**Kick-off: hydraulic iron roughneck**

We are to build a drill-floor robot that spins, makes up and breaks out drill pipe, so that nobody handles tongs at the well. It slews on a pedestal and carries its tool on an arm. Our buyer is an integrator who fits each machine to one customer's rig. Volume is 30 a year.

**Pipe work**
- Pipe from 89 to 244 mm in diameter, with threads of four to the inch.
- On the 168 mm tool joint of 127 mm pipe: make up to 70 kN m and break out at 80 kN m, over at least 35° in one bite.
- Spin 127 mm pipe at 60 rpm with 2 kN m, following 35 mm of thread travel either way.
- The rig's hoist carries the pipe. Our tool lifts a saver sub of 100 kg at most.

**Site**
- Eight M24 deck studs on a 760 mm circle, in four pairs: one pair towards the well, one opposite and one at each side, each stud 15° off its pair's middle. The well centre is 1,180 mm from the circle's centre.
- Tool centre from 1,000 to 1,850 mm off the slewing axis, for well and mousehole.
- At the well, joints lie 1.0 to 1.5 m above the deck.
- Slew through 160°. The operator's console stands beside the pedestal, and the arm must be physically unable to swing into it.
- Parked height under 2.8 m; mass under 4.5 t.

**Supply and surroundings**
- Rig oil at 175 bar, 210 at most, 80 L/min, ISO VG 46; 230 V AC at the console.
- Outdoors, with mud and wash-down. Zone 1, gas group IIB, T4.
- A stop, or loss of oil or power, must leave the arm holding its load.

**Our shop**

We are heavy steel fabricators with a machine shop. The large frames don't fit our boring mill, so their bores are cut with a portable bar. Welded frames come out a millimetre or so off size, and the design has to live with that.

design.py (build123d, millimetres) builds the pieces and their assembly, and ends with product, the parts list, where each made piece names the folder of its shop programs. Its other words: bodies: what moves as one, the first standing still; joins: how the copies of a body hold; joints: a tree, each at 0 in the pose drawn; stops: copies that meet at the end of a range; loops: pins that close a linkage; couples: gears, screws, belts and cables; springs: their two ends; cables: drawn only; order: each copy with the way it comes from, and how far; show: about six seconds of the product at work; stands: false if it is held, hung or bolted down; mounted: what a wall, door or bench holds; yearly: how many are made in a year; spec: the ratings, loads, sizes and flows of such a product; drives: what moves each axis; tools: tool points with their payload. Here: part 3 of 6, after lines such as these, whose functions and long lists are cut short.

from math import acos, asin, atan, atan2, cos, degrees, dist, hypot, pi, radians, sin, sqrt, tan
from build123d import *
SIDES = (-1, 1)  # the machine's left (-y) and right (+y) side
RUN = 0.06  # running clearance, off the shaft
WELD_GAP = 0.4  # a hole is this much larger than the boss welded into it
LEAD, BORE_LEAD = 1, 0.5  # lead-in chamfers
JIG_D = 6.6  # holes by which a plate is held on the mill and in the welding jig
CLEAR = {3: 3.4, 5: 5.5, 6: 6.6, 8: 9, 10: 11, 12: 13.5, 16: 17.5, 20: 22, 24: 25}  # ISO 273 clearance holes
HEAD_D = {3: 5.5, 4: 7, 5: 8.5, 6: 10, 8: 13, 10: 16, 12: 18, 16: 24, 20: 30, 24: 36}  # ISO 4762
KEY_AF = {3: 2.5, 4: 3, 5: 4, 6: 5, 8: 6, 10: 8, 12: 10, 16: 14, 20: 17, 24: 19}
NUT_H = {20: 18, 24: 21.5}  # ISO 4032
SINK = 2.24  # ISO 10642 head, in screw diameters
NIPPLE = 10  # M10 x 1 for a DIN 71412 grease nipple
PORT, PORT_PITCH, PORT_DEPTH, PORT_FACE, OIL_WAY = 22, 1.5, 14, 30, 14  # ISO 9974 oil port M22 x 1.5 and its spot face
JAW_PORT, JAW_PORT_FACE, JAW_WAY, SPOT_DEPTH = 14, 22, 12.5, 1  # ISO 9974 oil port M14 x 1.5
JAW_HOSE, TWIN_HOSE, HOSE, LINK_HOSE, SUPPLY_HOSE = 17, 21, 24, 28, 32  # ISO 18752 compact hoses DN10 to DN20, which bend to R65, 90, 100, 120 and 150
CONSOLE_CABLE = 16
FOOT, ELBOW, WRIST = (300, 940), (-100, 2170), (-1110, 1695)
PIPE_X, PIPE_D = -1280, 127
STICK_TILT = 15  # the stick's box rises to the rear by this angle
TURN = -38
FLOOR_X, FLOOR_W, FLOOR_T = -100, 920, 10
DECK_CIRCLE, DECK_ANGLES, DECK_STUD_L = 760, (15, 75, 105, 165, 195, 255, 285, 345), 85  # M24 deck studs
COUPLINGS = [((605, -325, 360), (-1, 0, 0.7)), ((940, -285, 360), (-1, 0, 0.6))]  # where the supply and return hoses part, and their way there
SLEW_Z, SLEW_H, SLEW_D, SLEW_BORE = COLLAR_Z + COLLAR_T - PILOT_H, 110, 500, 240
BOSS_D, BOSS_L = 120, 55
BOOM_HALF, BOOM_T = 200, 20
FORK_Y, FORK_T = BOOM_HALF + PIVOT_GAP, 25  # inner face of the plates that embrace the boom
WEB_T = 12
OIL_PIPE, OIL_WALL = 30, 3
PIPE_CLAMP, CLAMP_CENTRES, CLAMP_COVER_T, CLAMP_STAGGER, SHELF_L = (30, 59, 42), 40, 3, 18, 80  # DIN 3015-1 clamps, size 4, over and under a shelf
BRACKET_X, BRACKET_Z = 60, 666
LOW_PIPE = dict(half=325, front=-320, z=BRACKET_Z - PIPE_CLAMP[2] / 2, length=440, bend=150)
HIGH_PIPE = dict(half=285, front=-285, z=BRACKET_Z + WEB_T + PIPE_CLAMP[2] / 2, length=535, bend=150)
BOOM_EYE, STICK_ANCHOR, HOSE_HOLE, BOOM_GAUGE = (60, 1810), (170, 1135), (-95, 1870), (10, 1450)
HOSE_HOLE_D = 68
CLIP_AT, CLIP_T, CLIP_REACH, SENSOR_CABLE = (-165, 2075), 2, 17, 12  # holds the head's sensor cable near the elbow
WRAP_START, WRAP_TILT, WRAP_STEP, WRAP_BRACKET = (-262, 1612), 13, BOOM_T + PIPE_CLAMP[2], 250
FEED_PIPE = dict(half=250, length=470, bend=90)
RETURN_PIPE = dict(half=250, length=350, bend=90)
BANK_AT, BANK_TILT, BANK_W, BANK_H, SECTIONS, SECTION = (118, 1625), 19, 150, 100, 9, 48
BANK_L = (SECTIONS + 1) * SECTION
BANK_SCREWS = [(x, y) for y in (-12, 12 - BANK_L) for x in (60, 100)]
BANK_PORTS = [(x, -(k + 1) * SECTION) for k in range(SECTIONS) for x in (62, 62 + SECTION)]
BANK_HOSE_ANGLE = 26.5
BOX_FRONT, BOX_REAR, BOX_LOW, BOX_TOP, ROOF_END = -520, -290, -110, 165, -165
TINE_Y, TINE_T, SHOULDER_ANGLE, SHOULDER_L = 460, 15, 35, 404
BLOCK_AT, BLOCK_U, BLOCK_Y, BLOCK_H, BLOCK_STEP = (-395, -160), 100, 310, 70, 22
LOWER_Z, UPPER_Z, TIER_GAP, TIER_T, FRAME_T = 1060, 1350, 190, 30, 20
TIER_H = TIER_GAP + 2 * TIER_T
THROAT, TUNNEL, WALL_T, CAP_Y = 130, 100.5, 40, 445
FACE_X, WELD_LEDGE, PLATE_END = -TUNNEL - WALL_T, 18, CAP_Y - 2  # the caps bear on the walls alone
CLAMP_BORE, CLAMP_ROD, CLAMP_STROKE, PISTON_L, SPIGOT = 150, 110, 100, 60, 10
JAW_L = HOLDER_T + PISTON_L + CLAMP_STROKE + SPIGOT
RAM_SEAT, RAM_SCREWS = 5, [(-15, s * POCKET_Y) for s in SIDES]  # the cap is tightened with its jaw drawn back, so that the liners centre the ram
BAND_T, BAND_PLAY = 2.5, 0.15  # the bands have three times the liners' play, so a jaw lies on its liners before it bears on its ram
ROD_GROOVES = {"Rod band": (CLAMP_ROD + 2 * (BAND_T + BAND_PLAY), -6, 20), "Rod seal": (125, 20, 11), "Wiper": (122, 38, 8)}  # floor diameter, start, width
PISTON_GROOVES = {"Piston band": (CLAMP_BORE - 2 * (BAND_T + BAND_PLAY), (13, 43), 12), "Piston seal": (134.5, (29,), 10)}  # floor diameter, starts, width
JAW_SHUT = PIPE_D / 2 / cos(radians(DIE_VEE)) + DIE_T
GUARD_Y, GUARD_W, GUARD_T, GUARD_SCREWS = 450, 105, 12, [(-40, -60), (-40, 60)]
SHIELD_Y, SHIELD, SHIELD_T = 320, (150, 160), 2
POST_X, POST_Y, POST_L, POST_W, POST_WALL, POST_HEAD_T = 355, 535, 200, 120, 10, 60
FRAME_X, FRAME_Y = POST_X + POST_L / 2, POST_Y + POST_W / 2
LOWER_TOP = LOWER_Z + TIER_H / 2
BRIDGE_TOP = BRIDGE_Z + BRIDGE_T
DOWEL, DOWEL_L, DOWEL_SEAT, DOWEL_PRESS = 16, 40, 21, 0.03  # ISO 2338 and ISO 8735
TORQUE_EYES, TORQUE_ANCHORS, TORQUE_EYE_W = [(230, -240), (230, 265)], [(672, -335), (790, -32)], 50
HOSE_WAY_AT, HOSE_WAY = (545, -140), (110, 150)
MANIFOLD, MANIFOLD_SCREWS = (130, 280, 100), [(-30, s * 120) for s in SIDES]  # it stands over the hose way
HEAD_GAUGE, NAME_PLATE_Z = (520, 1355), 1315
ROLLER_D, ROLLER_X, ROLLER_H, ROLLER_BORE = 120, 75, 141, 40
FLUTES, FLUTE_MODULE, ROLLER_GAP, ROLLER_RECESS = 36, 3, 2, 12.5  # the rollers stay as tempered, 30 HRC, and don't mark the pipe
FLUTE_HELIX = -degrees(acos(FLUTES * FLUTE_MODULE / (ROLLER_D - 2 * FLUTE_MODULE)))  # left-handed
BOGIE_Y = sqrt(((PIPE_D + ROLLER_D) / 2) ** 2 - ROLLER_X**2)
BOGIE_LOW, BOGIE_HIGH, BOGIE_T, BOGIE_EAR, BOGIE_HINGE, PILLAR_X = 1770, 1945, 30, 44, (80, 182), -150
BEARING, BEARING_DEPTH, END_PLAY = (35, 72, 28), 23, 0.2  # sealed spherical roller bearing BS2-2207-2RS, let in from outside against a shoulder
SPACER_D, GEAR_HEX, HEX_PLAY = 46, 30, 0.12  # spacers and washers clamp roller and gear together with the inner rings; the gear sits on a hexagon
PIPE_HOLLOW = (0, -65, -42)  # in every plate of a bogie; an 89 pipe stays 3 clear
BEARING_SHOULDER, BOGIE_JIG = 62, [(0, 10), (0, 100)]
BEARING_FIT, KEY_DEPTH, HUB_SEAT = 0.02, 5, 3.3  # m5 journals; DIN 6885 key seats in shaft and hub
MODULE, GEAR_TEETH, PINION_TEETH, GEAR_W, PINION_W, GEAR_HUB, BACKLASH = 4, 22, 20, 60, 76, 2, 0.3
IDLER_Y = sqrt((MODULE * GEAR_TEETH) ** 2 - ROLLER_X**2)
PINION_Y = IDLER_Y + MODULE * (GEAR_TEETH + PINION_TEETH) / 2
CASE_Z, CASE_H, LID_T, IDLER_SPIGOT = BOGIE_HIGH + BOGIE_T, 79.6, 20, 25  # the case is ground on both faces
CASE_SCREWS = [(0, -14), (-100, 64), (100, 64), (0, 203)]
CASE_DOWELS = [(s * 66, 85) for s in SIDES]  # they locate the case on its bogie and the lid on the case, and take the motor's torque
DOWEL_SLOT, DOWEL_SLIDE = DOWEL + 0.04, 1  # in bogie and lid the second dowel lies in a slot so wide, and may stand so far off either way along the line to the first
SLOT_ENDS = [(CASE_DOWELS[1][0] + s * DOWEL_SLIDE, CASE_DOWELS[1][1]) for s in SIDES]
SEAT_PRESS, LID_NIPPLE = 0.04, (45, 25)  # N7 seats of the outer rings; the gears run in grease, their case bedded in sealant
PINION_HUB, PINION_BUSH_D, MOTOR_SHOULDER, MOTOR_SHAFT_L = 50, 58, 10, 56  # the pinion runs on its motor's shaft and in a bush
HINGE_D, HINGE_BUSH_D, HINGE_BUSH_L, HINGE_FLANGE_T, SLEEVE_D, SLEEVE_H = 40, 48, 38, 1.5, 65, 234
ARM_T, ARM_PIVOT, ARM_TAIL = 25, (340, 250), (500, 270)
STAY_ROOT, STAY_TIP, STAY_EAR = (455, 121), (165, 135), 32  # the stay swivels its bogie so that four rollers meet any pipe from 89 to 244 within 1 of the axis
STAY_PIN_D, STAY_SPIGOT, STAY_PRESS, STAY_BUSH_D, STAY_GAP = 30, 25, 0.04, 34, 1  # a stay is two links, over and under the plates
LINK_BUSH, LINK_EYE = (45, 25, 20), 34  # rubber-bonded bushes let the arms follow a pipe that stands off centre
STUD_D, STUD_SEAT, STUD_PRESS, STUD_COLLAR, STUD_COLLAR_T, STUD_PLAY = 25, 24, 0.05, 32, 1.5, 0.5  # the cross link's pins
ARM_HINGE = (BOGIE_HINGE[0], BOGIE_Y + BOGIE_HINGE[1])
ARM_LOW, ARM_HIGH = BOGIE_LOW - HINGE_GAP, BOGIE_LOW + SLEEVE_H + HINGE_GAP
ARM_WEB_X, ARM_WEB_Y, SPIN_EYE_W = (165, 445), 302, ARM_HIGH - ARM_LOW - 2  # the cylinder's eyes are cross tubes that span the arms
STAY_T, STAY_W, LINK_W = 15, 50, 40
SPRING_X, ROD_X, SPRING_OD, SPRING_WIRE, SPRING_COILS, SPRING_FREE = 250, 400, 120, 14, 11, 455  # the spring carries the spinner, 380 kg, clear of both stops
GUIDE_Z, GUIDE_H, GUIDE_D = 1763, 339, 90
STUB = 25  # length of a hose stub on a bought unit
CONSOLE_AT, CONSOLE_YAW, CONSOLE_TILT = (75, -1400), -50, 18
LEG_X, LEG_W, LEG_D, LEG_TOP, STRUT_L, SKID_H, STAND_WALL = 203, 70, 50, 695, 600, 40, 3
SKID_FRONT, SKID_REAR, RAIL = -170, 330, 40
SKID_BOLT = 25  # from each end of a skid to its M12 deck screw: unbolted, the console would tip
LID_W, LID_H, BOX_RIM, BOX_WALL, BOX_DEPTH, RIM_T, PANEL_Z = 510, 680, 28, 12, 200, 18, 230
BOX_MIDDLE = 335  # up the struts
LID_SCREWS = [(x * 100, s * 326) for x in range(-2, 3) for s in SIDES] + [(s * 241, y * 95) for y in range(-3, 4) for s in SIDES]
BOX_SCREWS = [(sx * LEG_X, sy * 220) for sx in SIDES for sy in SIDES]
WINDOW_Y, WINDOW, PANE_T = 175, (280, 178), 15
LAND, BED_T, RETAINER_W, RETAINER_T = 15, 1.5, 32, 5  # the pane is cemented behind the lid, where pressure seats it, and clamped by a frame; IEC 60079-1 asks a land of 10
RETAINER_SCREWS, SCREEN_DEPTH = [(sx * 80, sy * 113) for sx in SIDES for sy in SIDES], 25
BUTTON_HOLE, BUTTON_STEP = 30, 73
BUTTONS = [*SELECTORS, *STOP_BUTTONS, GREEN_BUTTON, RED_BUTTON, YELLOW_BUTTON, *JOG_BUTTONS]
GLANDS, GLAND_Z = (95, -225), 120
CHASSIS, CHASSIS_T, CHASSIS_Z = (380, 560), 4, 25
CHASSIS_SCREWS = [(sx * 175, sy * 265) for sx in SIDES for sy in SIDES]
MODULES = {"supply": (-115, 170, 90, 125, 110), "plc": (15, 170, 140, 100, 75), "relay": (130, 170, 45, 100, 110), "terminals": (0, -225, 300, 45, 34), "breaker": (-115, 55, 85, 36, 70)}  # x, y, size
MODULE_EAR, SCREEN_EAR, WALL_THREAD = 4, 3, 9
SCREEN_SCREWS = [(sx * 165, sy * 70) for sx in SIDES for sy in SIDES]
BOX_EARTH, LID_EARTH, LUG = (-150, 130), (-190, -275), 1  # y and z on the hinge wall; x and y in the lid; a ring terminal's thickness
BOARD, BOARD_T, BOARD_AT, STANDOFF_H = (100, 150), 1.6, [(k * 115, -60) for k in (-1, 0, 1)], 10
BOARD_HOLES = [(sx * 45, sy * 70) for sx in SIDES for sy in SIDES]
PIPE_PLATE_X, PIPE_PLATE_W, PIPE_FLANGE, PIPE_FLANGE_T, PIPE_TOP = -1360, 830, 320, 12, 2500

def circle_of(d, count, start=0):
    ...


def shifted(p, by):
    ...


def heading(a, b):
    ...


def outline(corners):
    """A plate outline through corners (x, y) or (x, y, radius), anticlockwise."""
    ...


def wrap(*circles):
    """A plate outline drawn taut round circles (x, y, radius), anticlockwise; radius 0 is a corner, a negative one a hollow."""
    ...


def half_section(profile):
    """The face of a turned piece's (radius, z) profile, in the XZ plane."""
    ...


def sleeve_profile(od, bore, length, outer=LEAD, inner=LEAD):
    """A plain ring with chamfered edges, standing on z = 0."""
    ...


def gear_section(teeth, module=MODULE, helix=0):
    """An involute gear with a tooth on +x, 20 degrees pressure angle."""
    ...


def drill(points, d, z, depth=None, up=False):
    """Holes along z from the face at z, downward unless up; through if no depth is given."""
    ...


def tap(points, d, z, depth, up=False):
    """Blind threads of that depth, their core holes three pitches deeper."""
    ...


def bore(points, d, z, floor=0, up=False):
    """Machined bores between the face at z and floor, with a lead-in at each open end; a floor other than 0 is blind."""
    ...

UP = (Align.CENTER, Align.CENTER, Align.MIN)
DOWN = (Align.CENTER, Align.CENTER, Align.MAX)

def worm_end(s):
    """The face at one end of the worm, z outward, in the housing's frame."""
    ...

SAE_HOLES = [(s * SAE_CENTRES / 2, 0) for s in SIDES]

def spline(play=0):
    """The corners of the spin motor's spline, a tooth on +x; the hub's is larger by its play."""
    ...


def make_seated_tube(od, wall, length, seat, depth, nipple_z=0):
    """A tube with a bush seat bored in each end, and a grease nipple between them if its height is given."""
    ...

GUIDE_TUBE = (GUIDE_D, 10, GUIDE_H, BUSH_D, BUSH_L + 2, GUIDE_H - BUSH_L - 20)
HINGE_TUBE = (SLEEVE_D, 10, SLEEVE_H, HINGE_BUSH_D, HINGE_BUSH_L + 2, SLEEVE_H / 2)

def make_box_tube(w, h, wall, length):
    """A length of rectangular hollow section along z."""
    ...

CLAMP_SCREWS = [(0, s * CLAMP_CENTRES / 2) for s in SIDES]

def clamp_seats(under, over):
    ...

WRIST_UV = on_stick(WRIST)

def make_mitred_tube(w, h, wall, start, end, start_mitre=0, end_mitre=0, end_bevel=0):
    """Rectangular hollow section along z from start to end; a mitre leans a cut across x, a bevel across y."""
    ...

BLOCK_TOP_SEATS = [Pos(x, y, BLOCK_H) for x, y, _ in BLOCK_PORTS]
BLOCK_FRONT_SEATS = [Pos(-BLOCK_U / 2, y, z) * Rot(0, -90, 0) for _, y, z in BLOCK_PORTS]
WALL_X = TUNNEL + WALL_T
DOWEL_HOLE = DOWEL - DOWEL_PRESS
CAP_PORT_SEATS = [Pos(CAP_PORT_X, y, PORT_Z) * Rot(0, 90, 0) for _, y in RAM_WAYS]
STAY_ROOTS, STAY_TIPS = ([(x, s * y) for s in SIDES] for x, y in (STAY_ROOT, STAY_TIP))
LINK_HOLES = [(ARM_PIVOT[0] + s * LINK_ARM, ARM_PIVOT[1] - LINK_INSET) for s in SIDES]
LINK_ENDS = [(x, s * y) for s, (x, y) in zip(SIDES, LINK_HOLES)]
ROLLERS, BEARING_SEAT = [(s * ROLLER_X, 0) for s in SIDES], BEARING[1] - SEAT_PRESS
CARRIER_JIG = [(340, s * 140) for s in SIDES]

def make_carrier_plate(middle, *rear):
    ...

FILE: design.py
def make_carrier_top():
    return make_carrier_plate(GUIDE_D + WELD_GAP, (ROD_X, 0, 50))


def make_carrier_bottom():
    with BuildPart() as plate:
        add(make_carrier_plate(SPRING_OD + 10, *[(*p, STAY_EAR) for p in STAY_ROOTS]))
        bore(STAY_ROOTS, STAY_BUSH_D, BOGIE_T)
        drill(CARRIER_JIG, JIG_D, BOGIE_T)
    return plate.part


def make_guide_sleeve():
    return make_seated_tube(*GUIDE_TUBE)


def make_hinge_sleeve():
    return make_seated_tube(*HINGE_TUBE)


def make_arm_plate():
    with BuildPart() as plate:
        extrude(wrap((*ARM_HINGE, 38), *[(*p, 28) for p in LINK_HOLES], (*ARM_TAIL, 48)), ARM_T)
        bore([ARM_HINGE, ARM_PIVOT, ARM_TAIL], HINGE_D, ARM_T)
        drill(LINK_HOLES, STUD_D, ARM_T)
    return plate.part


def make_arm_web():
    with BuildPart() as web:
        Box(ARM_WEB_X[1] - ARM_WEB_X[0], ARM_HIGH - ARM_LOW, WEB_T, align=Align.MIN)
    return web.part


STAY_L, CROSS_LINK_L = dist(STAY_ROOT, STAY_TIP), dist(*LINK_ENDS)
LINK_SEAT, LINK_JIG = LINK_BUSH[0] - SEAT_PRESS, [(60, 0), (CROSS_LINK_L - 60, 0)]


def make_stay(eye=STAY_PIN_D):
    with BuildPart() as link:
        extrude(wrap((0, 0, STAY_W / 2), (STAY_L, 0, STAY_W / 2)), STAY_T)
        bore([(0, 0), (STAY_L, 0)], eye, STAY_T)
    return link.part


def make_lower_stay():
    return make_stay(STAY_SPIGOT)


def make_cross_link():
    eyes, thickness = [(0, 0), (CROSS_LINK_L, 0)], LINK_BUSH[2]
    with BuildPart() as link:
        with BuildSketch():
            Rectangle(CROSS_LINK_L, LINK_W, align=(Align.MIN, Align.CENTER))
            with Locations(eyes):
                Circle(LINK_EYE)
        extrude(amount=thickness)
        bore(eyes, LINK_SEAT, thickness)
        drill(LINK_JIG, JIG_D, thickness)
    return link.part


def dowel_seats(thickness, s=1):
    """A reamed hole for the gear case's first dowel and a slot for its second; s = -1 in a plate that is mirrored afterwards."""
    drill([(s * x, y) for x, y in CASE_DOWELS[:1]], DOWEL, thickness)
    extrude(wrap(*[(s * x, y, DOWEL_SLOT / 2) for x, y in SLOT_ENDS]), thickness, mode=Mode.SUBTRACT)


def make_bogie_plate(s, top):
    """The origin lies between the rollers and y points outward."""
    stay = shifted(STAY_TIP, (0, -BOGIE_Y))
    ear, nose = ([], [(0, PINION_Y + 50, 48)]) if top else ([(*stay, STAY_EAR)], [])
    with BuildPart() as plate:
        extrude(wrap((PILLAR_X, -15, 18), (*ROLLERS[0], 57), PIPE_HOLLOW, (*ROLLERS[1], 57), *ear, (*BOGIE_HINGE, BOGIE_EAR), *nose, (PILLAR_X + 20, 60, 35)), BOGIE_T)
        drill(ROLLERS, BEARING_SHOULDER, BOGIE_T)
        drill([BOGIE_HINGE], SLEEVE_D + WELD_GAP, BOGIE_T)
        if top:
            bore(ROLLERS, BEARING_SEAT, BOGIE_T, BOGIE_T - BEARING_DEPTH)
            drill([(0, IDLER_Y)], IDLER_SPIGOT, BOGIE_T)
            bore([(0, PINION_Y)], PINION_BUSH_D, BOGIE_T, -1)
            drill(CASE_SCREWS, 10, BOGIE_T)
            dowel_seats(BOGIE_T, s)
        else:
            bore(ROLLERS, BEARING_SEAT, 0, BEARING_DEPTH + END_PLAY, up=True)
            bore([stay], STAY_BUSH_D, 0, BOGIE_T + 1, up=True)
            drill(BOGIE_JIG, JIG_D, BOGIE_T)
        if s < 0:
            mirror(about=Plane.YZ, mode=Mode.REPLACE)
    return plate.part


def make_left_bogie_top():
    return make_bogie_plate(-1, True)


def make_right_bogie_top():
    return make_bogie_plate(1, True)


def make_left_bogie_bottom():
    return make_bogie_plate(-1, False)


def make_right_bogie_bottom():
    return make_bogie_plate(1, False)


BOGIE_PILLAR = (20, 40, BOGIE_HIGH - BOGIE_LOW - BOGIE_T)


def make_bogie_pillar():
    with BuildPart() as pillar:
        Box(*BOGIE_PILLAR, align=UP)
    return pillar.part


def case_outline():
    (_, nose_y), (screw_x, screw_y) = CASE_SCREWS[3], CASE_SCREWS[2]
    right = [(*ROLLERS[1], 57), (screw_x, screw_y, 16)]
    return wrap(PIPE_HOLLOW, *right, (0, nose_y, 12), *[(-x, y, r) for x, y, r in right[::-1]])


GEAR_ROOM, PINION_ROOM = MODULE * (GEAR_TEETH / 2 + 1) + 2, MODULE * (PINION_TEETH / 2 + 1) + 3
GEAR_ROOMS = {2 * GEAR_ROOM: [*ROLLERS, (0, IDLER_Y)], 2 * PINION_ROOM: [(0, PINION_Y)]}


def make_gear_case():
    with BuildPart() as case:
        extrude(case_outline(), CASE_H)
        for d, centres in GEAR_ROOMS.items():
            drill(centres, d, CASE_H)
        drill(CASE_SCREWS, CLEAR[10], CASE_H)
        drill(CASE_DOWELS, DOWEL_HOLE, CASE_H)
    return case.part


MOTOR_HOLES, MOTOR_SEAT = [(x, PINION_Y) for x, _ in SAE_HOLES], 82.6  # for the SAE A spigot


def make_gear_lid():
    with BuildPart() as lid:
        extrude(case_outline(), LID_T)
        bore([(0, PINION_Y)], MOTOR_SEAT, LID_T)
        bore([(0, IDLER_Y)], IDLER_SPIGOT, 0, 15, up=True)
        drill(CASE_SCREWS, CLEAR[10], LID_T)
        dowel_seats(LID_T)
        drill(MOTOR_HOLES, 12, LID_T)
        drill([LID_NIPPLE], NIPPLE, LID_T)
    return lid.part


def roller_profile():
    """Both ends are recessed for the spacers."""
    b, recess = ROLLER_BORE / 2, SPACER_D / 2 + 2
    end = [(b, ROLLER_RECESS + LEAD), (b + LEAD, ROLLER_RECESS), (recess, ROLLER_RECESS), (recess, 0), (ROLLER_D / 2, 0)]
    return end + [(r, ROLLER_H - z) for r, z in end[::-1]]


ROLLER_KEY = (12, 8, 100)  # DIN 6885 A


def make_roller():
    twist = degrees(ROLLER_H * tan(radians(FLUTE_HELIX)) / (ROLLER_D / 2 - FLUTE_MODULE))
    with BuildPart() as roller:
        add(Solid.extrude_linear_with_rotation(gear_section(FLUTES, FLUTE_MODULE, FLUTE_HELIX), (0, 0, 0), (0, 0, ROLLER_H), twist))
        revolve(half_section([(0, 0), *roller_profile()[3::-1], *roller_profile()[:5:-1], (0, ROLLER_H)]), Axis.Z, mode=Mode.SUBTRACT)
        with Locations((ROLLER_BORE / 2 + HUB_SEAT, 0, ROLLER_H / 2)):
            Box(ROLLER_BORE / 2, ROLLER_KEY[0], ROLLER_H - 2 * ROLLER_RECESS, align=(Align.MAX, Align.CENTER, Align.CENTER), mode=Mode.SUBTRACT)
    return roller.part


# The shaft's sizes run from its roller's lower face
SPACER_L = BOGIE_T - BEARING_DEPTH + ROLLER_GAP + ROLLER_RECESS
SPACER = sleeve_profile(SPACER_D, BEARING[0] + 0.5, SPACER_L, 0.5, 0)
SPACER_Z = (ROLLER_RECESS - SPACER_L, ROLLER_H - ROLLER_RECESS)
BEARING_Z = (SPACER_Z[0] - BEARING[2], SPACER_Z[1] + SPACER_L)
GEAR_Z = BEARING_Z[1] + BEARING[2]
GEAR_TOP = GEAR_Z + GEAR_HUB + GEAR_W
SHAFT_ENDS = (BEARING_Z[0] + 0.5, GEAR_TOP - 0.5)  # short of the washers, which clamp the stack
HEX_Z, HEX_BLANK = GEAR_Z - 0.5, 34


def make_roller_spacer():
    with BuildPart() as spacer:
        revolve(half_section(SPACER), Axis.Z)
    return spacer.part


def shaft_profile():
    journal, body, blank, (low, high), shoulder = (BEARING[0] + BEARING_FIT) / 2, (ROLLER_BORE - 0.04) / 2, HEX_BLANK / 2, SHAFT_ENDS, SPACER_Z[1] - END_PLAY
    upper = [(0, high), (blank - 1, high), (blank, high - 1), (blank, HEX_Z), (journal, HEX_Z - 1), (journal, shoulder), (body, shoulder)]
    return upper + [(body, ROLLER_RECESS + 0.5), (body - 0.5, ROLLER_RECESS), (journal, ROLLER_RECESS), (journal, low + 1), (journal - 1, low), (0, low)]


def hex_corners(across):
    return circle_of(across / cos(pi / 6), 6)


def make_roller_shaft():
    wide, _, long = ROLLER_KEY
    with BuildPart() as shaft:
        revolve(half_section(shaft_profile()), Axis.Z)
        with BuildSketch(Plane.XY.offset(HEX_Z)):
            Circle(BEARING[0])
            add(outline(hex_corners(GEAR_HEX - HEX_PLAY)), mode=Mode.SUBTRACT)
        extrude(amount=GEAR_TOP, mode=Mode.SUBTRACT)
        with BuildSketch(Plane.YZ.offset(ROLLER_BORE / 2 - KEY_DEPTH)):
            with Locations((0, ROLLER_H / 2)):
                SlotOverall(long, wide, rotation=90)
        extrude(amount=10, mode=Mode.SUBTRACT)
        tap([(0, 0)], 10, SHAFT_ENDS[0], 21, up=True)
        tap([(0, 0)], 10, SHAFT_ENDS[1], 21)
    return shaft.part


def gear_blank(d, outside):
    """A gear before hobbing: its outside from the top down, and a bore of diameter d with a lead-in at each end."""
    r, top = d / 2, outside[0][1]
    return [(r + BORE_LEAD, top), *outside, (r + BORE_LEAD, 0), (r, BORE_LEAD), (r, top - BORE_LEAD)]


PINION_Z = (CASE_H - PINION_W) / 2
GEAR_TIP, PINION_TIP = (MODULE * (teeth / 2 + 1) for teeth in (GEAR_TEETH, PINION_TEETH))
ROLLER_GEAR_BLANK = gear_blank(GEAR_HEX - 1, [(GEAR_TIP, GEAR_HUB + GEAR_W), (GEAR_TIP, GEAR_HUB), (SPACER_D / 2, GEAR_HUB), (SPACER_D / 2, 0)])
IDLER_BLANK = gear_blank(HINGE_BUSH_D, [(GEAR_TIP, PINION_W), (GEAR_TIP, 0)])
PINION_TOP, PINION_JOURNAL, PINION_PILOT, SPLINE_PLAY = CASE_H + LID_T - MOTOR_SHOULDER - PINION_Z - 0.5, (PINION_HUB - RUN) / 2, 25, 0.05
PINION_BLANK = [
    (16.5, PINION_TOP), (PINION_HUB / 2, PINION_TOP), (PINION_HUB / 2, PINION_W), (PINION_TIP, PINION_W), (PINION_TIP, 0), (PINION_JOURNAL, 0), (PINION_JOURNAL, LEAD - BOGIE_T), (PINION_JOURNAL - LEAD, -BOGIE_T),
    (16.5, -BOGIE_T), (PINION_PILOT / 2, 4 - BOGIE_T), (PINION_PILOT / 2, PINION_TOP - 4),
]


def make_gear(blank, teeth):
    with BuildPart() as gear:
        extrude(gear_section(teeth), blank[0][1], both=True)
        revolve(half_section([(r + (r > MODULE * teeth / 2), z) for r, z in blank]), Axis.Z, mode=Mode.INTERSECT)
    return gear.part


def make_roller_gear():
    with BuildPart() as gear:
        add(make_gear(ROLLER_GEAR_BLANK, GEAR_TEETH))
        hexagon(GEAR_HEX, 0, GEAR_HUB + GEAR_W, Mode.SUBTRACT)
    return gear.part


def make_idler():
    return make_gear(IDLER_BLANK, GEAR_TEETH)


def make_pinion():
    with BuildPart() as pinion:
        add(make_gear(PINION_BLANK, PINION_TEETH))
        extrude(outline(spline(SPLINE_PLAY)), PINION_TOP, both=True, mode=Mode.SUBTRACT)
    return pinion.part


def idler_pin_profile():
    upper, lower, journal = (IDLER_SPIGOT - RUN) / 2, (IDLER_SPIGOT + SEAT_PRESS) / 2, (HINGE_D - RUN) / 2
    top = [(0, CASE_H + 13), (upper - 1, CASE_H + 13), (upper, CASE_H + 12), (upper, CASE_H), (journal - 1, CASE_H), (journal, CASE_H - 1)]
    return top + [(journal, 0), (lower, 0), (lower, -27), (lower - 1, -28), (0, -28)]


def make_idler_pin():
    with BuildPart() as pin:
        revolve(half_section(idler_pin_profile()), Axis.Z)
    return pin.part


# ================================================================ console stand and chassis
LEG = (LEG_D, LEG_W, STAND_WALL, SKID_H, LEG_TOP + LEG_D / 2 * -tan(radians(CONSOLE_TILT / 2)), 0, -CONSOLE_TILT / 2)
STRUT = (LEG_D, LEG_W, STAND_WALL, LEG_D / 2 * tan(radians(CONSOLE_TILT / 2)), STRUT_L, CONSOLE_TILT / 2, 0)
SKID, CROSS_RAIL = (SKID_H, LEG_W, STAND_WALL, SKID_REAR - SKID_FRONT), (RAIL, RAIL, STAND_WALL, 2 * LEG_X - LEG_W)
STRUT_HOLES = [BOX_MIDDLE + y for x, y in BOX_SCREWS if x > 0]


def make_leg():
    return make_mitred_tube(*LEG)


def make_strut():
    with BuildPart() as strut:
        add(make_mitred_tube(*STRUT))
        with Locations([Pos(0, 0, z) * Rot(0, 90, 0) for z in STRUT_HOLES]):
            drill([(0, 0)], CLEAR[10], 0)
            drill([(0, 0)], 20, 0, up=True)  # for the screw's head and its key
    return strut.part


def make_skid():
    with BuildPart() as skid:
        add(make_box_tube(*SKID))
        with Locations([Pos(0, 0, z) * Rot(0, 90, 0) for z in (SKID_BOLT, SKID[3] - SKID_BOLT)]):
            drill([(0, 0)], CLEAR[12], 0)
            drill([(0, 0)], 20, 0, up=True)  # for the screw's head and its key
    return skid.part


def make_cross_rail():
    return make_box_tube(*CROSS_RAIL)


STANDOFFS = [shifted(p, at) for at in BOARD_AT for p in BOARD_HOLES]
MODULE_HOLES = {name: [(x, y + s * (h / 2 + 7)) for s in SIDES] for name, (x, y, _, h, _) in MODULES.items()}


def make_chassis():
    with BuildPart() as plate:
        with BuildSketch():
            RectangleRounded(*CHASSIS, 10)
        extrude(amount=CHASSIS_T)
        drill(CHASSIS_SCREWS, CLEAR[6], CHASSIS_T)
        drill(STANDOFFS, 4.2, CHASSIS_T)
        drill([p for holes in MODULE_HOLES.values() for p in holes], 4, CHASSIS_T)
    return plate.part


def make_driver_board():
    with BuildPart() as board:
        with BuildSketch():
            Rectangle(*BOARD)
            with Locations(BOARD_HOLES):
                Circle(1.6, mode=Mode.SUBTRACT)
        extrude(amount=BOARD_T)
    return board.part


# ================================================================ standard and bought parts
def hexagon(across, z, height, mode=Mode.ADD):
    extrude(Pos(0, 0, z) * outline(hex_corners(across)), height, mode=mode)


def make_cap_screw(d, length):
    with BuildPart() as screw:
        revolve(half_section([(0, -length), (d / 2, -length), (d / 2, 0), (HEAD_D[d] / 2, 0), (HEAD_D[d] / 2, 0.9 * d), (HEAD_D[d] / 2 - 0.1 * d, d), (0, d)]), Axis.Z)
        hexagon(KEY_AF[d], 0.45 * d, d, Mode.SUBTRACT)
    return screw.part


def make_countersunk_screw(d, length):
    with BuildPart() as screw:
        revolve(half_section([(0, -length), (d / 2, -length), (d / 2, (1 - SINK) * d / 2), (SINK * d / 2, 0), (0, 0)]), Axis.Z)
        hexagon(0.6 * d, -0.44 * d, d, Mode.SUBTRACT)
    return screw.part


def make_hex_bolt(d, length):
    with BuildPart() as bolt:
        Cylinder(d / 2, length, align=DOWN)
        hexagon(1.5 * d, 0, 0.625 * d)
    return bolt.part


def make_dowel():
    with BuildPart() as dowel:
        Cylinder(DOWEL / 2, DOWEL_L, align=UP)
        chamfer(dowel.edges().filter_by(GeomType.CIRCLE), 0.1 * DOWEL)
    return dowel.part


def make_pull_dowel():
    with BuildPart() as dowel:
        add(make_dowel())
        drill([(0, 0)], 8, DOWEL_L, 16)
    return dowel.part


def make_set_screw(d, length):
    with BuildPart() as screw:
        Cylinder(d / 2, length, align=DOWN)
        hexagon(d / 2, -0.6 * d, d, Mode.SUBTRACT)
    return screw.part

def make_nut(d):
    with BuildPart() as nut:
        hexagon(1.5 * d, 0, NUT_H[d])
        drill([(0, 0)], d, d)
    return nut.part


def make_deck_stud():
    with BuildPart() as stud:
        Cylinder(12, DECK_STUD_L, align=UP)
        chamfer(stud.edges().sort_by(Axis.Z)[-1], 2)
    return stud.part


def make_band(od, bore, width):
    """A plain ring as it sits: a seal, a wear band or a bought bush."""
    with BuildPart() as ring:
        revolve(half_section(sleeve_profile(od, bore, width, 0, 0)), Axis.Z)
    return ring.part


def make_rod_ring(name, squeeze=-BAND_PLAY):
    floor, _, width = ROD_GROOVES[name]
    return make_band(floor, CLAMP_ROD - 2 * squeeze, width)


def make_piston_ring(name, squeeze=-BAND_PLAY):
    floor, _, width = PISTON_GROOVES[name]
    return make_band(CLAMP_BORE + 2 * squeeze, floor, width)


def make_pipe_clamp():
    with BuildPart() as clamp:
        Box(*PIPE_CLAMP, align=UP)
        with Locations(Pos(0, 0, PIPE_CLAMP[2] / 2) * Rot(0, 90, 0)):
            Cylinder(OIL_PIPE / 2, PIPE_CLAMP[0], mode=Mode.SUBTRACT)
        drill(CLAMP_SCREWS, CLEAR[6], PIPE_CLAMP[2])
    return clamp.part


def make_clamp_cover():
    with BuildPart() as cover:
        Box(*PIPE_CLAMP[:2], CLAMP_COVER_T, align=UP)
        drill(CLAMP_SCREWS, CLEAR[6], CLAMP_COVER_T)
    return cover.part


CLIP_EYE = (0, -CLIP_REACH, SENSOR_CABLE / 2 + 3)


def make_cable_clip():
    with BuildPart() as clip:
        with Locations((0, 7, 0)):
            Box(15, CLIP_REACH + 7, CLIP_T, align=(Align.CENTER, Align.MAX, Align.MIN))
        with Locations(Pos(*CLIP_EYE) * Rot(0, 90, 0)):
            Cylinder(SENSOR_CABLE / 2 + 2.5, 15)
            Cylinder(SENSOR_CABLE / 2, 15, mode=Mode.SUBTRACT)
        drill([(0, 0)], CLEAR[6], CLIP_T)
    return clip.part


def make_grommet():
    r, lip = HOSE_HOLE_D / 2, 3
    with BuildPart() as grommet:
        revolve(half_section([(r - 4, -lip), (r + lip, -lip), (r + lip, 0), (r, 0), (r, BOOM_T), (r + lip, BOOM_T), (r + lip, BOOM_T + lip), (r - 4, BOOM_T + lip)]), Axis.Z)
    return grommet.part


def make_key(wide, high, long):
    with BuildPart() as key:
        with BuildSketch(Plane.YZ):
            SlotOverall(long, wide, rotation=90)
        extrude(amount=high)
    return key.part


def make_o_ring(bore, cord):
    with BuildPart() as ring:
        Torus((bore + cord) / 2, cord / 2)
    return ring.part


def make_bearing_ring(back, race):
    """One ring of the roller bearing, between its seat and its crowned race."""
    wide = BEARING[2]
    with BuildPart() as ring:
        revolve(half_section([(back / 2, 0), (race / 2, 0), (race / 2, 4), (race / 2 + 3, 7), (race / 2 + 3, wide - 7), (race / 2, wide - 4), (race / 2, wide), (back / 2, wide)]), Axis.Z)
    return ring.part


def make_grease_nipple():
    with BuildPart() as nipple:
        revolve(half_section([(0, -6), (5, -6), (5, 0), (4, 0), (4, 4), (2.4, 7), (3.2, 10), (2, 12), (0, 12)]), Axis.Z)
        hexagon(11, 0, 4)
    return nipple.part


FERRULE, END_RUN, TWIN_Y = 4, 64, 13  # a ferrule is so much thicker than its hose
SHORT_ELBOW, TALL_ELBOW, JAW_ELBOW = (PORT, HOSE, 36, 80), (PORT, HOSE, 68, 80), (JAW_PORT, JAW_HOSE, 30, 70)  # thread, hose, rise, run


def port_stud(d):
    """The stud and hexagon of a hose end, its sealing face on z = 0."""
    Cylinder(d / 2, 10, align=DOWN)
    hexagon(d + 4 if d == PORT else d + 5, 0, 12)


def make_hose_end():
    with BuildPart() as fitting:
        port_stud(PORT)
        revolve(half_section([(0, 0), (10, 0), (10, 16), ((HOSE + FERRULE) / 2, 20), ((HOSE + FERRULE) / 2, END_RUN), (0, END_RUN)]), Axis.Z)
        drill([(0, 0)], OIL_WAY, END_RUN)
    return fitting.part


def make_twin_hose_end():
    with BuildPart() as fitting:
        port_stud(PORT)
        with BuildSketch(Plane.XY.offset(12)):
            SlotCenterToCenter(2 * TWIN_Y, 22, rotation=90)
        extrude(amount=16)
        with Locations([(0, s * TWIN_Y, 28) for s in SIDES]):
            Cylinder((TWIN_HOSE + FERRULE) / 2, END_RUN - 28, align=UP)
    return fitting.part


def make_hose_elbow(thread, hose_d, rise, reach):
    with BuildPart() as fitting:
        port_stud(thread)
        with BuildLine(Plane.XZ) as path:
            FilletPolyline((0, 0), (0, rise), (reach, rise), radius=hose_d - 3)
        with BuildSketch():
            Circle(hose_d / 2 - 2)
        sweep(path=path.line)
        with Locations(Pos(reach, 0, rise) * Rot(0, 90, 0)):
            Cylinder((hose_d + FERRULE) / 2, 42, align=DOWN)
    return fitting.part


UNION_L, TEE_BRANCH, COUPLING_L = 75, (0, 70, 42), 150


def make_pipe_union(branch=False):
    with BuildPart() as union:
        revolve(half_section([(OIL_PIPE / 2, -20), (18, -20), (18, 22), (20, 26), (20, UNION_L), (12, UNION_L), (12, 0), (OIL_PIPE / 2, 0)]), Axis.Z)
        for z in (-20, 4):
            hexagon(41, z, 16)
        if branch:
            with Locations(Pos(*TEE_BRANCH) * Rot(90, 0, 0)):
                Cylinder(HOSE / 2, TEE_BRANCH[1], align=UP)
                drill([(0, 0)], OIL_WAY, TEE_BRANCH[1])
        drill([(0, 0)], OIL_PIPE, 0)
        drill([(0, 0)], OIL_PIPE - 2 * OIL_WALL, UNION_L)
    return union.part


def make_quick_coupling():
    with BuildPart() as coupling:
        Cylinder(20, COUPLING_L, align=UP)
        with Locations((0, 0, COUPLING_L / 2)):
            Cylinder(30, 50)
        for z in (30, COUPLING_L - 46):
            hexagon(46, z, 16)
        drill([(0, 0)], 19, COUPLING_L)
    return coupling.part


def cylinder_room(c):
    """Closed end, piston and gland length of a bought cylinder, and where its barrel ends."""
    spare = c["shut"] - c["stroke"] - 2 * c["neck"]
    return 0.2 * spare, 0.4 * spare, 0.4 * spare, c["shut"] - c["neck"]


def make_eye(c, reach):
    """A cylinder's eye about z, its neck running to x = reach."""
    with BuildPart() as eye:
        Cylinder(c["eye"] / 2, c["wide"])
        with Locations((reach / 2, 0)):
            Box(abs(reach), 0.6 * c["eye"], min(c["wide"], c["rod"]))
        Cylinder(c["pin"] / 2, c["wide"], mode=Mode.SUBTRACT)
    return eye.part


def along_x(d, start, end, mode=Mode.ADD):
    with Locations(Pos(start, 0, 0) * Rot(0, 90, 0)):
        Cylinder(d / 2, end - start, align=UP, mode=mode)


def valve_frame(c):
    """The valve block stands on the barrel's +y side, or is turned from there about the barrel."""
    return Pos(c["valve"], 0, 0) * Rot(c.get("valve_angle", 0), 0, 0)


def cylinder_ports(c):
    """The tips of the two hose stubs and of the transducer's socket, z outward."""
    return [valve_frame(c) * Pos(k * 32, c["od"] / 2 + 25 + STUB, 0) * Rot(-90, 0, 0) for k in (-1, 1, 0)]


def make_cylinder_barrel(c):
    closed_end, _, gland, end = cylinder_room(c)
    with BuildPart() as barrel:
        add(make_eye(c, c["neck"] + 1))
        along_x(c["od"], c["neck"], end)
        with Locations(valve_frame(c)):
            Box(96, c["od"] / 2 + 25, min(60, 0.7 * c["od"]), align=(Align.CENTER, Align.MIN, Align.CENTER))  # counterbalance valve
        for tip, d in zip(cylinder_ports(c), (c["hose"], c["hose"], 12)):
            with Locations(tip):
                Cylinder(d / 2, STUB, align=DOWN)
        along_x(c["bore"], c["neck"] + closed_end, end - gland, Mode.SUBTRACT)
        along_x(c["rod"] + 0.1, end - gland, end, Mode.SUBTRACT)
    return barrel.part


def make_cylinder_rod(c):
    closed_end, piston, _, _ = cylinder_room(c)
    tail, neck = c["neck"] + closed_end - c["shut"], 0.85 * c["neck"]
    with BuildPart() as rod:
        add(make_eye(c, -neck - 1))
        along_x(c["rod"], tail, -neck)
        along_x(c["bore"] - 0.1, tail, tail + piston)
    return rod.part


BANK_INLET, BANK_OUTLET, BANK_TEST, BANK_SOCKET = (181, 9 - BANK_L, 25), (181, 9 - BANK_L, 72), (-15, 30 - BANK_L, 8), (15, 5 - BANK_L, 55)


def make_valve_bank():
    with BuildPart() as bank:
        with Locations((0, -BANK_L, 0)):
            Box(BANK_W, BANK_L, 15, align=Align.MIN)
        with Locations((40, 24 - BANK_L, 0)):
            Box(BANK_W - 65, BANK_L - 48, BANK_H, align=Align.MIN)
        for _, y in BANK_PORTS[::2]:
            with Locations((40, y, 0)):
                Box(BANK_W - 45, SECTION - 2, BANK_H, align=(Align.MIN, Align.CENTER, Align.MIN))
            with Locations((40, y, 55)):
                Box(48, SECTION - 8, 70, align=(Align.MAX, Align.CENTER, Align.CENTER))  # solenoid module
            with Locations(Pos(BANK_W - 5, y, 50) * Rot(0, 90, 0)):
                Cylinder(16, 20, align=UP)  # lever cap
        with Locations((115, -10 - BANK_L, 0)):
            Box(50, 38, BANK_H, align=Align.MIN)  # inlet block
        for p, way, d, long in ((BANK_INLET, (-1, 0, 0), LINK_HOSE, 16), (BANK_OUTLET, (-1, 0, 0), LINK_HOSE, 16), (BANK_TEST, (1, 0, 0), 10, 16), (BANK_SOCKET, (0, 1, 0), 18, 30)):
            with Locations(Plane(p, z_dir=way)):
                Cylinder(d / 2, long, align=UP)
        drill(BANK_PORTS, PORT, BANK_H, PORT_DEPTH)
        drill(BANK_SCREWS, CLEAR[10], 15)
    return bank.part


FILTER_PORTS, FILTER_SOCKET, DUMP_PORT = [(BANK_W / 2 + s * 95, -65, 60) for s in SIDES], (BANK_W / 2, -65, 155), (BANK_W / 2 + 45, -80, 110 + STUB)


def make_filter():
    with BuildPart() as unit:
        with Locations((10, -100, 0)):
            Box(BANK_W - 10, 100, 15, align=Align.MIN)
        with Locations((BANK_W / 2, -65, 0)):
            Box(130, 70, 110, align=UP)
        with Locations(Pos(BANK_W / 2, -100, 60) * Rot(90, 0, 0)):
            Cylinder(45, 150, align=UP)  # bowl
        with Locations(Pos(BANK_W / 2, -65, 60) * Rot(0, 90, 0)):
            Cylinder(SUPPLY_HOSE / 2, 190)
        with Locations((BANK_W / 2, -65, 110)):
            Cylinder(20, 45, align=UP)  # dump valve solenoid
        with Locations(DUMP_PORT):
            Cylinder(HOSE / 2, STUB, align=DOWN)  # its tank port
        drill(BANK_SCREWS[:2], CLEAR[10], 15)
    return unit.part


JUNCTION_SOCKETS = [(-10, -BANK_L + 45 + 30 * (k // 2), 30 + 30 * (k % 2)) for k in range(8)]


def make_junction_box():
    with BuildPart() as box:
        with Locations((10, -BANK_L, 0)):
            Box(BANK_W - 10, 60, 15, align=Align.MIN)
        with BuildSketch():
            with Locations((BANK_W / 2 + 5, 96 - BANK_L)):
                RectangleRounded(BANK_W - 10, 140, 12)
        extrude(amount=90)
        with Locations([Pos(*p) * Rot(0, 90, 0) for p in JUNCTION_SOCKETS]):
            Cylinder(9, 20, align=UP)
        drill(BANK_SCREWS[2:], CLEAR[10], 15)
    return box.part


MANIFOLD_IN = [(40, (k - 2.5) * 36, MANIFOLD[2] + STUB) for k in range(6)]
MANIFOLD_OUT = [(x, (k - 1.5) * 34, -STUB) for x in (-25, 25) for k in range(4)]  # to the jaws, down through the bridge
MANIFOLD_SIDE = [(x, MANIFOLD[1] / 2 + STUB, z) for x in (-30, 30) for z in (35, 70)]  # to the torque cylinders
MANIFOLD_SOCKETS, MANIFOLD_TEST = [(MANIFOLD[0] / 2 + STUB, y, 50) for y in (60, 90, 120)], (30, -MANIFOLD[1] / 2 - STUB, 60)


def make_manifold():
    stubs = ((MANIFOLD_IN, (0, 0, -1), HOSE), (MANIFOLD_OUT, (0, 0, 1), JAW_HOSE), (MANIFOLD_SIDE, (0, -1, 0), TWIN_HOSE), (MANIFOLD_SOCKETS, (-1, 0, 0), 14), ([MANIFOLD_TEST], (0, 1, 0), 14))
    with BuildPart() as block:
        Box(*MANIFOLD, align=UP)
        for tips, inward, d in stubs:
            with Locations([Plane(tip, z_dir=inward) for tip in tips]):
                Cylinder(d / 2, STUB, align=UP)
        drill(MANIFOLD_SCREWS, CLEAR[10], MANIFOLD[2])
    return block.part


GAUGE_D, GAUGE_STEM = 80, (0, -62, 28)


def make_gauge():
    r = GAUGE_D / 2
    with BuildPart() as gauge:
        revolve(half_section([(0, -11), (6, -11), (6, 0), (12, 0), (12, 12), (r - 3, 12), (r - 3, 38), (r, 38), (r, 46), (r - 7, 46), (r - 7, 44), (r - 5, 44), (r - 5, 43), (0, 43)]), Axis.Z)
        with Locations(Pos(*GAUGE_STEM) * Rot(-90, 0, 0)):
            Cylinder(6, 30, align=UP)
    return gauge.part


def make_gauge_dial():
    with BuildPart() as dial:
        Cylinder(GAUGE_D / 2 - 5, 1, align=UP)
        with Locations(Pos(0, 0, 1) * Rot(0, 0, 60)):
            Box(50, 3, 1, align=UP)  # pointer
    return dial.part


BOX_EARTH_SEAT = Pos(BOX_RIM + BOX_WALL - LID_W / 2, *BOX_EARTH) * Rot(0, 90, 0) * Rot(0, 0, -90)
LID_INSIDE = PANEL_Z - BOX_DEPTH - BOX_WALL
WINDOW_SEATS = [Pos(x, y + WINDOW_Y, LID_INSIDE - BED_T - PANE_T) * Rot(180, 0, 0) for x, y in SCREEN_SCREWS + RETAINER_SCREWS]
LID_EARTH_SEAT = Pos(*LID_EARTH, LID_INSIDE) * Rot(180, 0, 0)


def make_console_box():
    w, h = LID_W - 2 * BOX_RIM, LID_H - 2 * BOX_RIM
    with BuildPart() as box:
        with BuildSketch():
            RectangleRounded(w, h, 30)
        extrude(amount=BOX_DEPTH)
        with BuildSketch(Plane.XY.offset(BOX_DEPTH - RIM_T)):
            RectangleRounded(LID_W, LID_H, 45)
        extrude(amount=RIM_T)
        with BuildSketch(Plane.XY.offset(BOX_WALL)):
            RectangleRounded(w - 2 * BOX_WALL, h - 2 * BOX_WALL, 20)
        extrude(amount=BOX_DEPTH, mode=Mode.SUBTRACT)
        with Locations(CHASSIS_SCREWS + BOX_SCREWS):
            Cylinder(13, CHASSIS_Z, align=UP)
        with Locations([Pos(-LID_W / 2 - 4, y, BOX_DEPTH - 10) * Rot(90, 0, 0) for y in (-185, 185)]):
            Cylinder(10, 45)  # hinge knuckles
        drill(LID_SCREWS, 8, BOX_DEPTH, RIM_T)
        drill(CHASSIS_SCREWS, 6, CHASSIS_Z, 14)
        drill(BOX_SCREWS, 10, 0, 21, up=True)
        with Locations([Pos(w / 2, y, GLAND_Z) * Rot(0, 90, 0) for y in GLANDS]):
            drill([(0, 0)], 25, 0, BOX_WALL)
        with Locations(BOX_EARTH_SEAT):
            drill([(0, 0)], 5, 0, WALL_THREAD)
    return box.part


PANE, RETAINER = ([size + 2 * edge for size in WINDOW] for edge in (LAND, RETAINER_W))


def make_console_lid():
    with BuildPart() as lid:
        with BuildSketch():
            RectangleRounded(LID_W, LID_H, 45)
        extrude(amount=RIM_T)
        with BuildSketch():
            RectangleRounded(LID_W - 2 * BOX_RIM - 6, LID_H - 2 * BOX_RIM - 6, 25)
        extrude(amount=PANEL_Z - BOX_DEPTH)
        fillet(lid.edges().group_by(Axis.Z)[-1], 6)
        with BuildSketch():
            RectangleRounded(LID_W - 2 * (BOX_RIM + BOX_WALL), LID_H - 2 * (BOX_RIM + BOX_WALL), 20)
        extrude(amount=LID_INSIDE, mode=Mode.SUBTRACT)
        with Locations((0, WINDOW_Y, LID_INSIDE)):
            Box(*WINDOW, BOX_WALL, align=UP, mode=Mode.SUBTRACT)
        with Locations(WINDOW_SEATS):
            Cylinder(7, BED_T + PANE_T, align=DOWN)
        drill(LID_SCREWS, CLEAR[8], RIM_T)
        drill(BUTTONS, BUTTON_HOLE, PANEL_Z)
        with Locations([*WINDOW_SEATS, LID_EARTH_SEAT]):
            drill([(0, 0)], 5, 0, WALL_THREAD)
    return lid.part


def make_slab(w, h, t):
    with BuildPart() as slab:
        Box(w, h, t, align=UP)
    return slab.part


def make_window_rim(outside, thickness, holes=()):
    with BuildPart() as rim:
        with BuildSketch():
            Rectangle(*outside)
            Rectangle(*WINDOW, mode=Mode.SUBTRACT)
        extrude(amount=thickness)
        if holes:
            drill(holes, CLEAR[5], thickness)
    return rim.part


def make_screen():
    with BuildPart() as screen:
        Box(*PANE, SCREEN_DEPTH, align=DOWN)
        Box(WINDOW[0] - 1, WINDOW[1] - 1, RETAINER_T - 1, align=UP)
        Box(RETAINER[0], WINDOW[1], SCREEN_EAR, align=DOWN)
        drill(SCREEN_SCREWS, CLEAR[5], 0)
    return screen.part


BUTTON_STEM, BUTTON_REAR = 12, PANEL_Z - BOX_WALL - 45


def make_button_body():
    with BuildPart() as body:
        revolve(half_section([(0, -BOX_WALL - 45), (14, -BOX_WALL - 45), (14, -BOX_WALL), (BUTTON_HOLE / 2, -BOX_WALL), (BUTTON_HOLE / 2, 0), (20, 0), (20, 8), (17, 14), (0, 14)]), Axis.Z)
        drill([(0, 0)], BUTTON_STEM, 14, 10)
    return body.part


def make_button_cap(d=26, high=8):
    with BuildPart() as cap:
        Cylinder(d / 2, high, align=UP)
        fillet(cap.edges().sort_by(Axis.Z)[-1], high / 2.5)
        Cylinder(BUTTON_STEM / 2, 8, align=DOWN)
    return cap.part


def make_selector_knob():
    with BuildPart() as knob:
        Cylinder(14, 4, align=UP)
        Cylinder(BUTTON_STEM / 2, 8, align=DOWN)
        with BuildSketch():
            SlotOverall(34, 9, rotation=90)
        extrude(amount=18)
    return knob.part


def make_cable_gland():
    with BuildPart() as gland:
        revolve(half_section([(0, -BOX_WALL), (12.5, -BOX_WALL), (12.5, 0), (15, 0), (15, 55), (11, 64), (0, 64)]), Axis.Z)
        for z in (0, 36):
            hexagon(32, z, 12)
        drill([(0, 0)], CONSOLE_CABLE, 64)
    return gland.part


LUG_TIP = (22, 0, 3)


def make_earth_lug():
    with BuildPart() as lug:
        extrude(wrap((0, 0, 5), (12, 0, 2)), LUG)
        with Locations(Pos(*LUG_TIP) * Rot(0, 90, 0)):
            Cylinder(2.8, 11, align=DOWN)
        drill([(0, 0)], CLEAR[5], LUG)
    return lug.part


def make_module(name):
    _, _, w, h, t = MODULES[name]
    with BuildPart() as module:
        Box(w, h, t, align=UP)
        Box(min(w, 30), h + 28, MODULE_EAR, align=UP)
        drill([(0, s * (h / 2 + 7)) for s in SIDES], 4.5, MODULE_EAR)
    return module.part


def make_standoff():
    with BuildPart() as standoff:
        revolve(half_section(sleeve_profile(4.2, 3, CHASSIS_T + STANDOFF_H, 0, 0)), Axis.Z)
    return standoff.part


def make_test_stand():
    with BuildPart() as stand:
        with Locations((PIPE_PLATE_X - PIPE_X, 0)):
            Box(PIPE_PLATE_W, PIPE_PLATE_W, FLOOR_T, align=UP)
        Cylinder(PIPE_FLANGE / 2, FLOOR_T + PIPE_FLANGE_T, align=UP)
        with Locations([(x, y, FLOOR_T + PIPE_FLANGE_T) for x, y in circle_of(PIPE_FLANGE - 50, 8, 22.5)]):
            Cylinder(10, 8, align=UP)
        drill([(0, 0)], PIPE_D, FLOOR_T + PIPE_FLANGE_T, PIPE_FLANGE_T)
    return stand.part


def make_test_pipe():
    with BuildPart() as pipe:
        revolve(half_section(sleeve_profile(PIPE_D, PIPE_D - 18, PIPE_TOP - FLOOR_T, 0, 0)), Axis.Z)
    return pipe.part


# ================================================================ where every copy stands
FLIP = Rot(180, 0, 0)


def side(y):
    """For plates drawn in the side view: the plate's thickness runs from y toward the left."""
    return Pos(0, y, 0) * Rot(90, 0, 0)


def pair(inner, thickness, frame=Location()):
    return [frame * side(-inner), frame * side(inner + thickness)]


def outward(p, y, frame=Location(), way=1):
    """Left and right of the side view's point p, at y; z points outward, or inward if way is -1."""
    return [frame * Pos(p[0], s * y, p[1]) * Rot(-90 * s * way, 0, 0) for s in SIDES]


def across(p, angle):
    """For plates that span the machine: x runs from p at that angle in the side view."""
    return Pos(p[0], 0, p[1]) * Rot(0, -angle, 0)


def athwart(x, facing=1):
    """For plates square to the x axis: their x runs sideways, their y up."""
    return Pos(x, 0, 0) * Rot(0, 0, 90 - 90 * facing) * Location(Plane.YZ)


def at(frames, points, z=0, then=Location()):
    return [frame * Pos(x, y, z) * then for frame in frames for x, y in points]


def each(frames, *then):
    return [frame * step for frame in frames for step in then]


def aimed(a, b):
    return Pos(*a) * Rot(0, 0, heading(a, b))


def strut(frame, a, b, roll=Location()):
    """Places of a cylinder's barrel, pinned at a, and its rod, pinned at b."""
    return frame * aimed(a, b) * roll, frame * aimed(a, b) * Pos(dist(a, b), 0, 0) * roll


def meshed(angle, teeth, mate_teeth, line):
    """How far a gear is turned that meshes with one turned by angle, and lies from it in the direction line."""
    return line + 180 - (angle - line) * teeth / mate_teeth + 180 / mate_teeth


WORLD, ORIGIN = Location(), [(0, 0)]
SLEW = Pos(0, 0, SLEW_Z)
MOTOR_END, ENCODER_END = SLEW * worm_end(1), SLEW * worm_end(-1)
STICK = across(ELBOW, STICK_TILT)
HEAD = Pos(PIPE_X, 0, 0)
LOWER, UPPER = HEAD * Pos(0, 0, LOWER_Z), HEAD * Pos(0, 0, UPPER_Z) * Rot(0, 0, TURN)
CLAMPS = [tier * Rot(-90 * s, 0, 0) for tier in (LOWER, UPPER) for s in SIDES]
CAPS, JAWS, GLAND_FRAMES = each(CLAMPS, Pos(0, 0, CAP_Y)), each(CLAMPS, Pos(0, 0, JAW_SHUT) * Rot(0, 180, 0)), each(CLAMPS, Pos(0, 0, JAW_SHUT + JAW_L))
RAMS = each(CAPS, Pos(0, 0, RAM_SEAT) * FLIP)
WALLS = {s: each(CLAMPS, Pos(s * (TUNNEL + WALL_T / 2), 0, 0)) for s in SIDES}
TUNNEL_SIDES = [clamp * Location(Plane((s * TUNNEL, 0, 0), (0, 0, 1), (-s, 0, 0))) for clamp in CLAMPS for s in SIDES]
GUARDS = each(CLAMPS[:2], Pos(FACE_X, 0, GUARD_Y) * Rot(0, -90, 0))
SHIELDS = each(CLAMPS[:2], Pos(FACE_X, 0, SHIELD_Y) * Rot(0, -90, 0)) + [outward((POST_X, NAME_PLATE_Z), FRAME_Y, HEAD)[0] * Rot(0, 0, 90)]
CENTRING = each([LOWER, UPPER], athwart(WALL_X, -1))
POSTS = [HEAD * Pos(POST_X, s * POST_Y, LOWER_TOP) * Rot(0, 0, 90 + 90 * s) for s in SIDES]
WRAPS = [across(WRAP_START, WRAP_TILT) * Pos(0, 0, z) for z in (0, WRAP_STEP)]
PIPES = [(Pos(LOW_PIPE["front"], 0, LOW_PIPE["z"]), LOW_PIPE), (Pos(HIGH_PIPE["front"], 0, HIGH_PIPE["z"]), HIGH_PIPE), *zip(WRAPS, (FEED_PIPE, RETURN_PIPE))]
UNIONS = [frame * Pos(pipe["length"], s * pipe["half"], 0) * Rot(0, 90, 0) for frame, pipe in PIPES for s in SIDES]
TURRET_SHELVES, BOOM_SHELVES = (each([frame], Rot(0, 0, 180), WORLD) for frame in (Pos(BRACKET_X, 0, BRACKET_Z), WRAPS[0] * Pos(WRAP_BRACKET, 0, PIPE_CLAMP[2] / 2)))
PIPE_CLAMPS = [
    shelf * Pos(*seat, z) * turn
    for shelves, thickness, pipes in ((TURRET_SHELVES, WEB_T, (LOW_PIPE, HIGH_PIPE)), (BOOM_SHELVES, BOOM_T, (FEED_PIPE, RETURN_PIPE)))
    for seat, z, turn in zip(clamp_seats(*pipes), (0, thickness), (FLIP, WORLD))
    for shelf in shelves
]
COUPLING_FRAMES = [Location(Plane(p, z_dir=way)) for p, way in COUPLINGS]
VALVE_PLATES = each(pair(BOOM_HALF, WEB_T), Pos(*BANK_AT) * Rot(0, 0, BANK_TILT))
BANK, FAR_BANK = VALVE_PLATES[0] * Pos(0, 0, WEB_T), VALVE_PLATES[1] * Pos(BANK_W + 10, 0, 0) * Rot(0, 180, 0)
BANK_ELBOWS = at([BANK], BANK_PORTS, BANK_H, Rot(0, 0, BANK_HOSE_ANGLE))
BLOCK = STICK * Pos(*BLOCK_AT, BOX_TOP + WEB_T)
BLOCK_ELBOWS, BLOCK_ENDS = ([BLOCK * seat * Pos(0, 0, -SPOT_DEPTH) for seat in seats] for seats in (BLOCK_TOP_SEATS, BLOCK_FRONT_SEATS))
TWINS = (0, 1, 10, 11)  # the ports that feed two motors or two tilt cylinders
JAW_ELBOWS = each(each(CAPS, *CAP_PORT_SEATS), Pos(0, 0, -SPOT_DEPTH))
CLIP = side(BOOM_HALF - BOOM_T) * Pos(*CLIP_AT)
MANIFOLD_FRAME = HEAD * Pos(*HOSE_WAY_AT, BRIDGE_TOP)
GAUGE_Y = 500
GAUGES = [outward(BOOM_GAUGE, BOOM_HALF)[0] * Rot(0, 0, BANK_TILT), outward(HEAD_GAUGE, GAUGE_Y + WEB_T, HEAD)[0] * Rot(0, 0, 150)]
PIVOTS = outward(FOOT, FORK_Y + BOSS_L) + outward(ELBOW, FORK_Y + BOSS_L) + outward(WRIST_UV, TINE_Y + BOSS_L, STICK)
TORQUE_PINS, ANCHOR_PINS = at([UPPER], TORQUE_EYES, TIER_H / 2), at([HEAD], TORQUE_ANCHORS, BRIDGE_TOP)
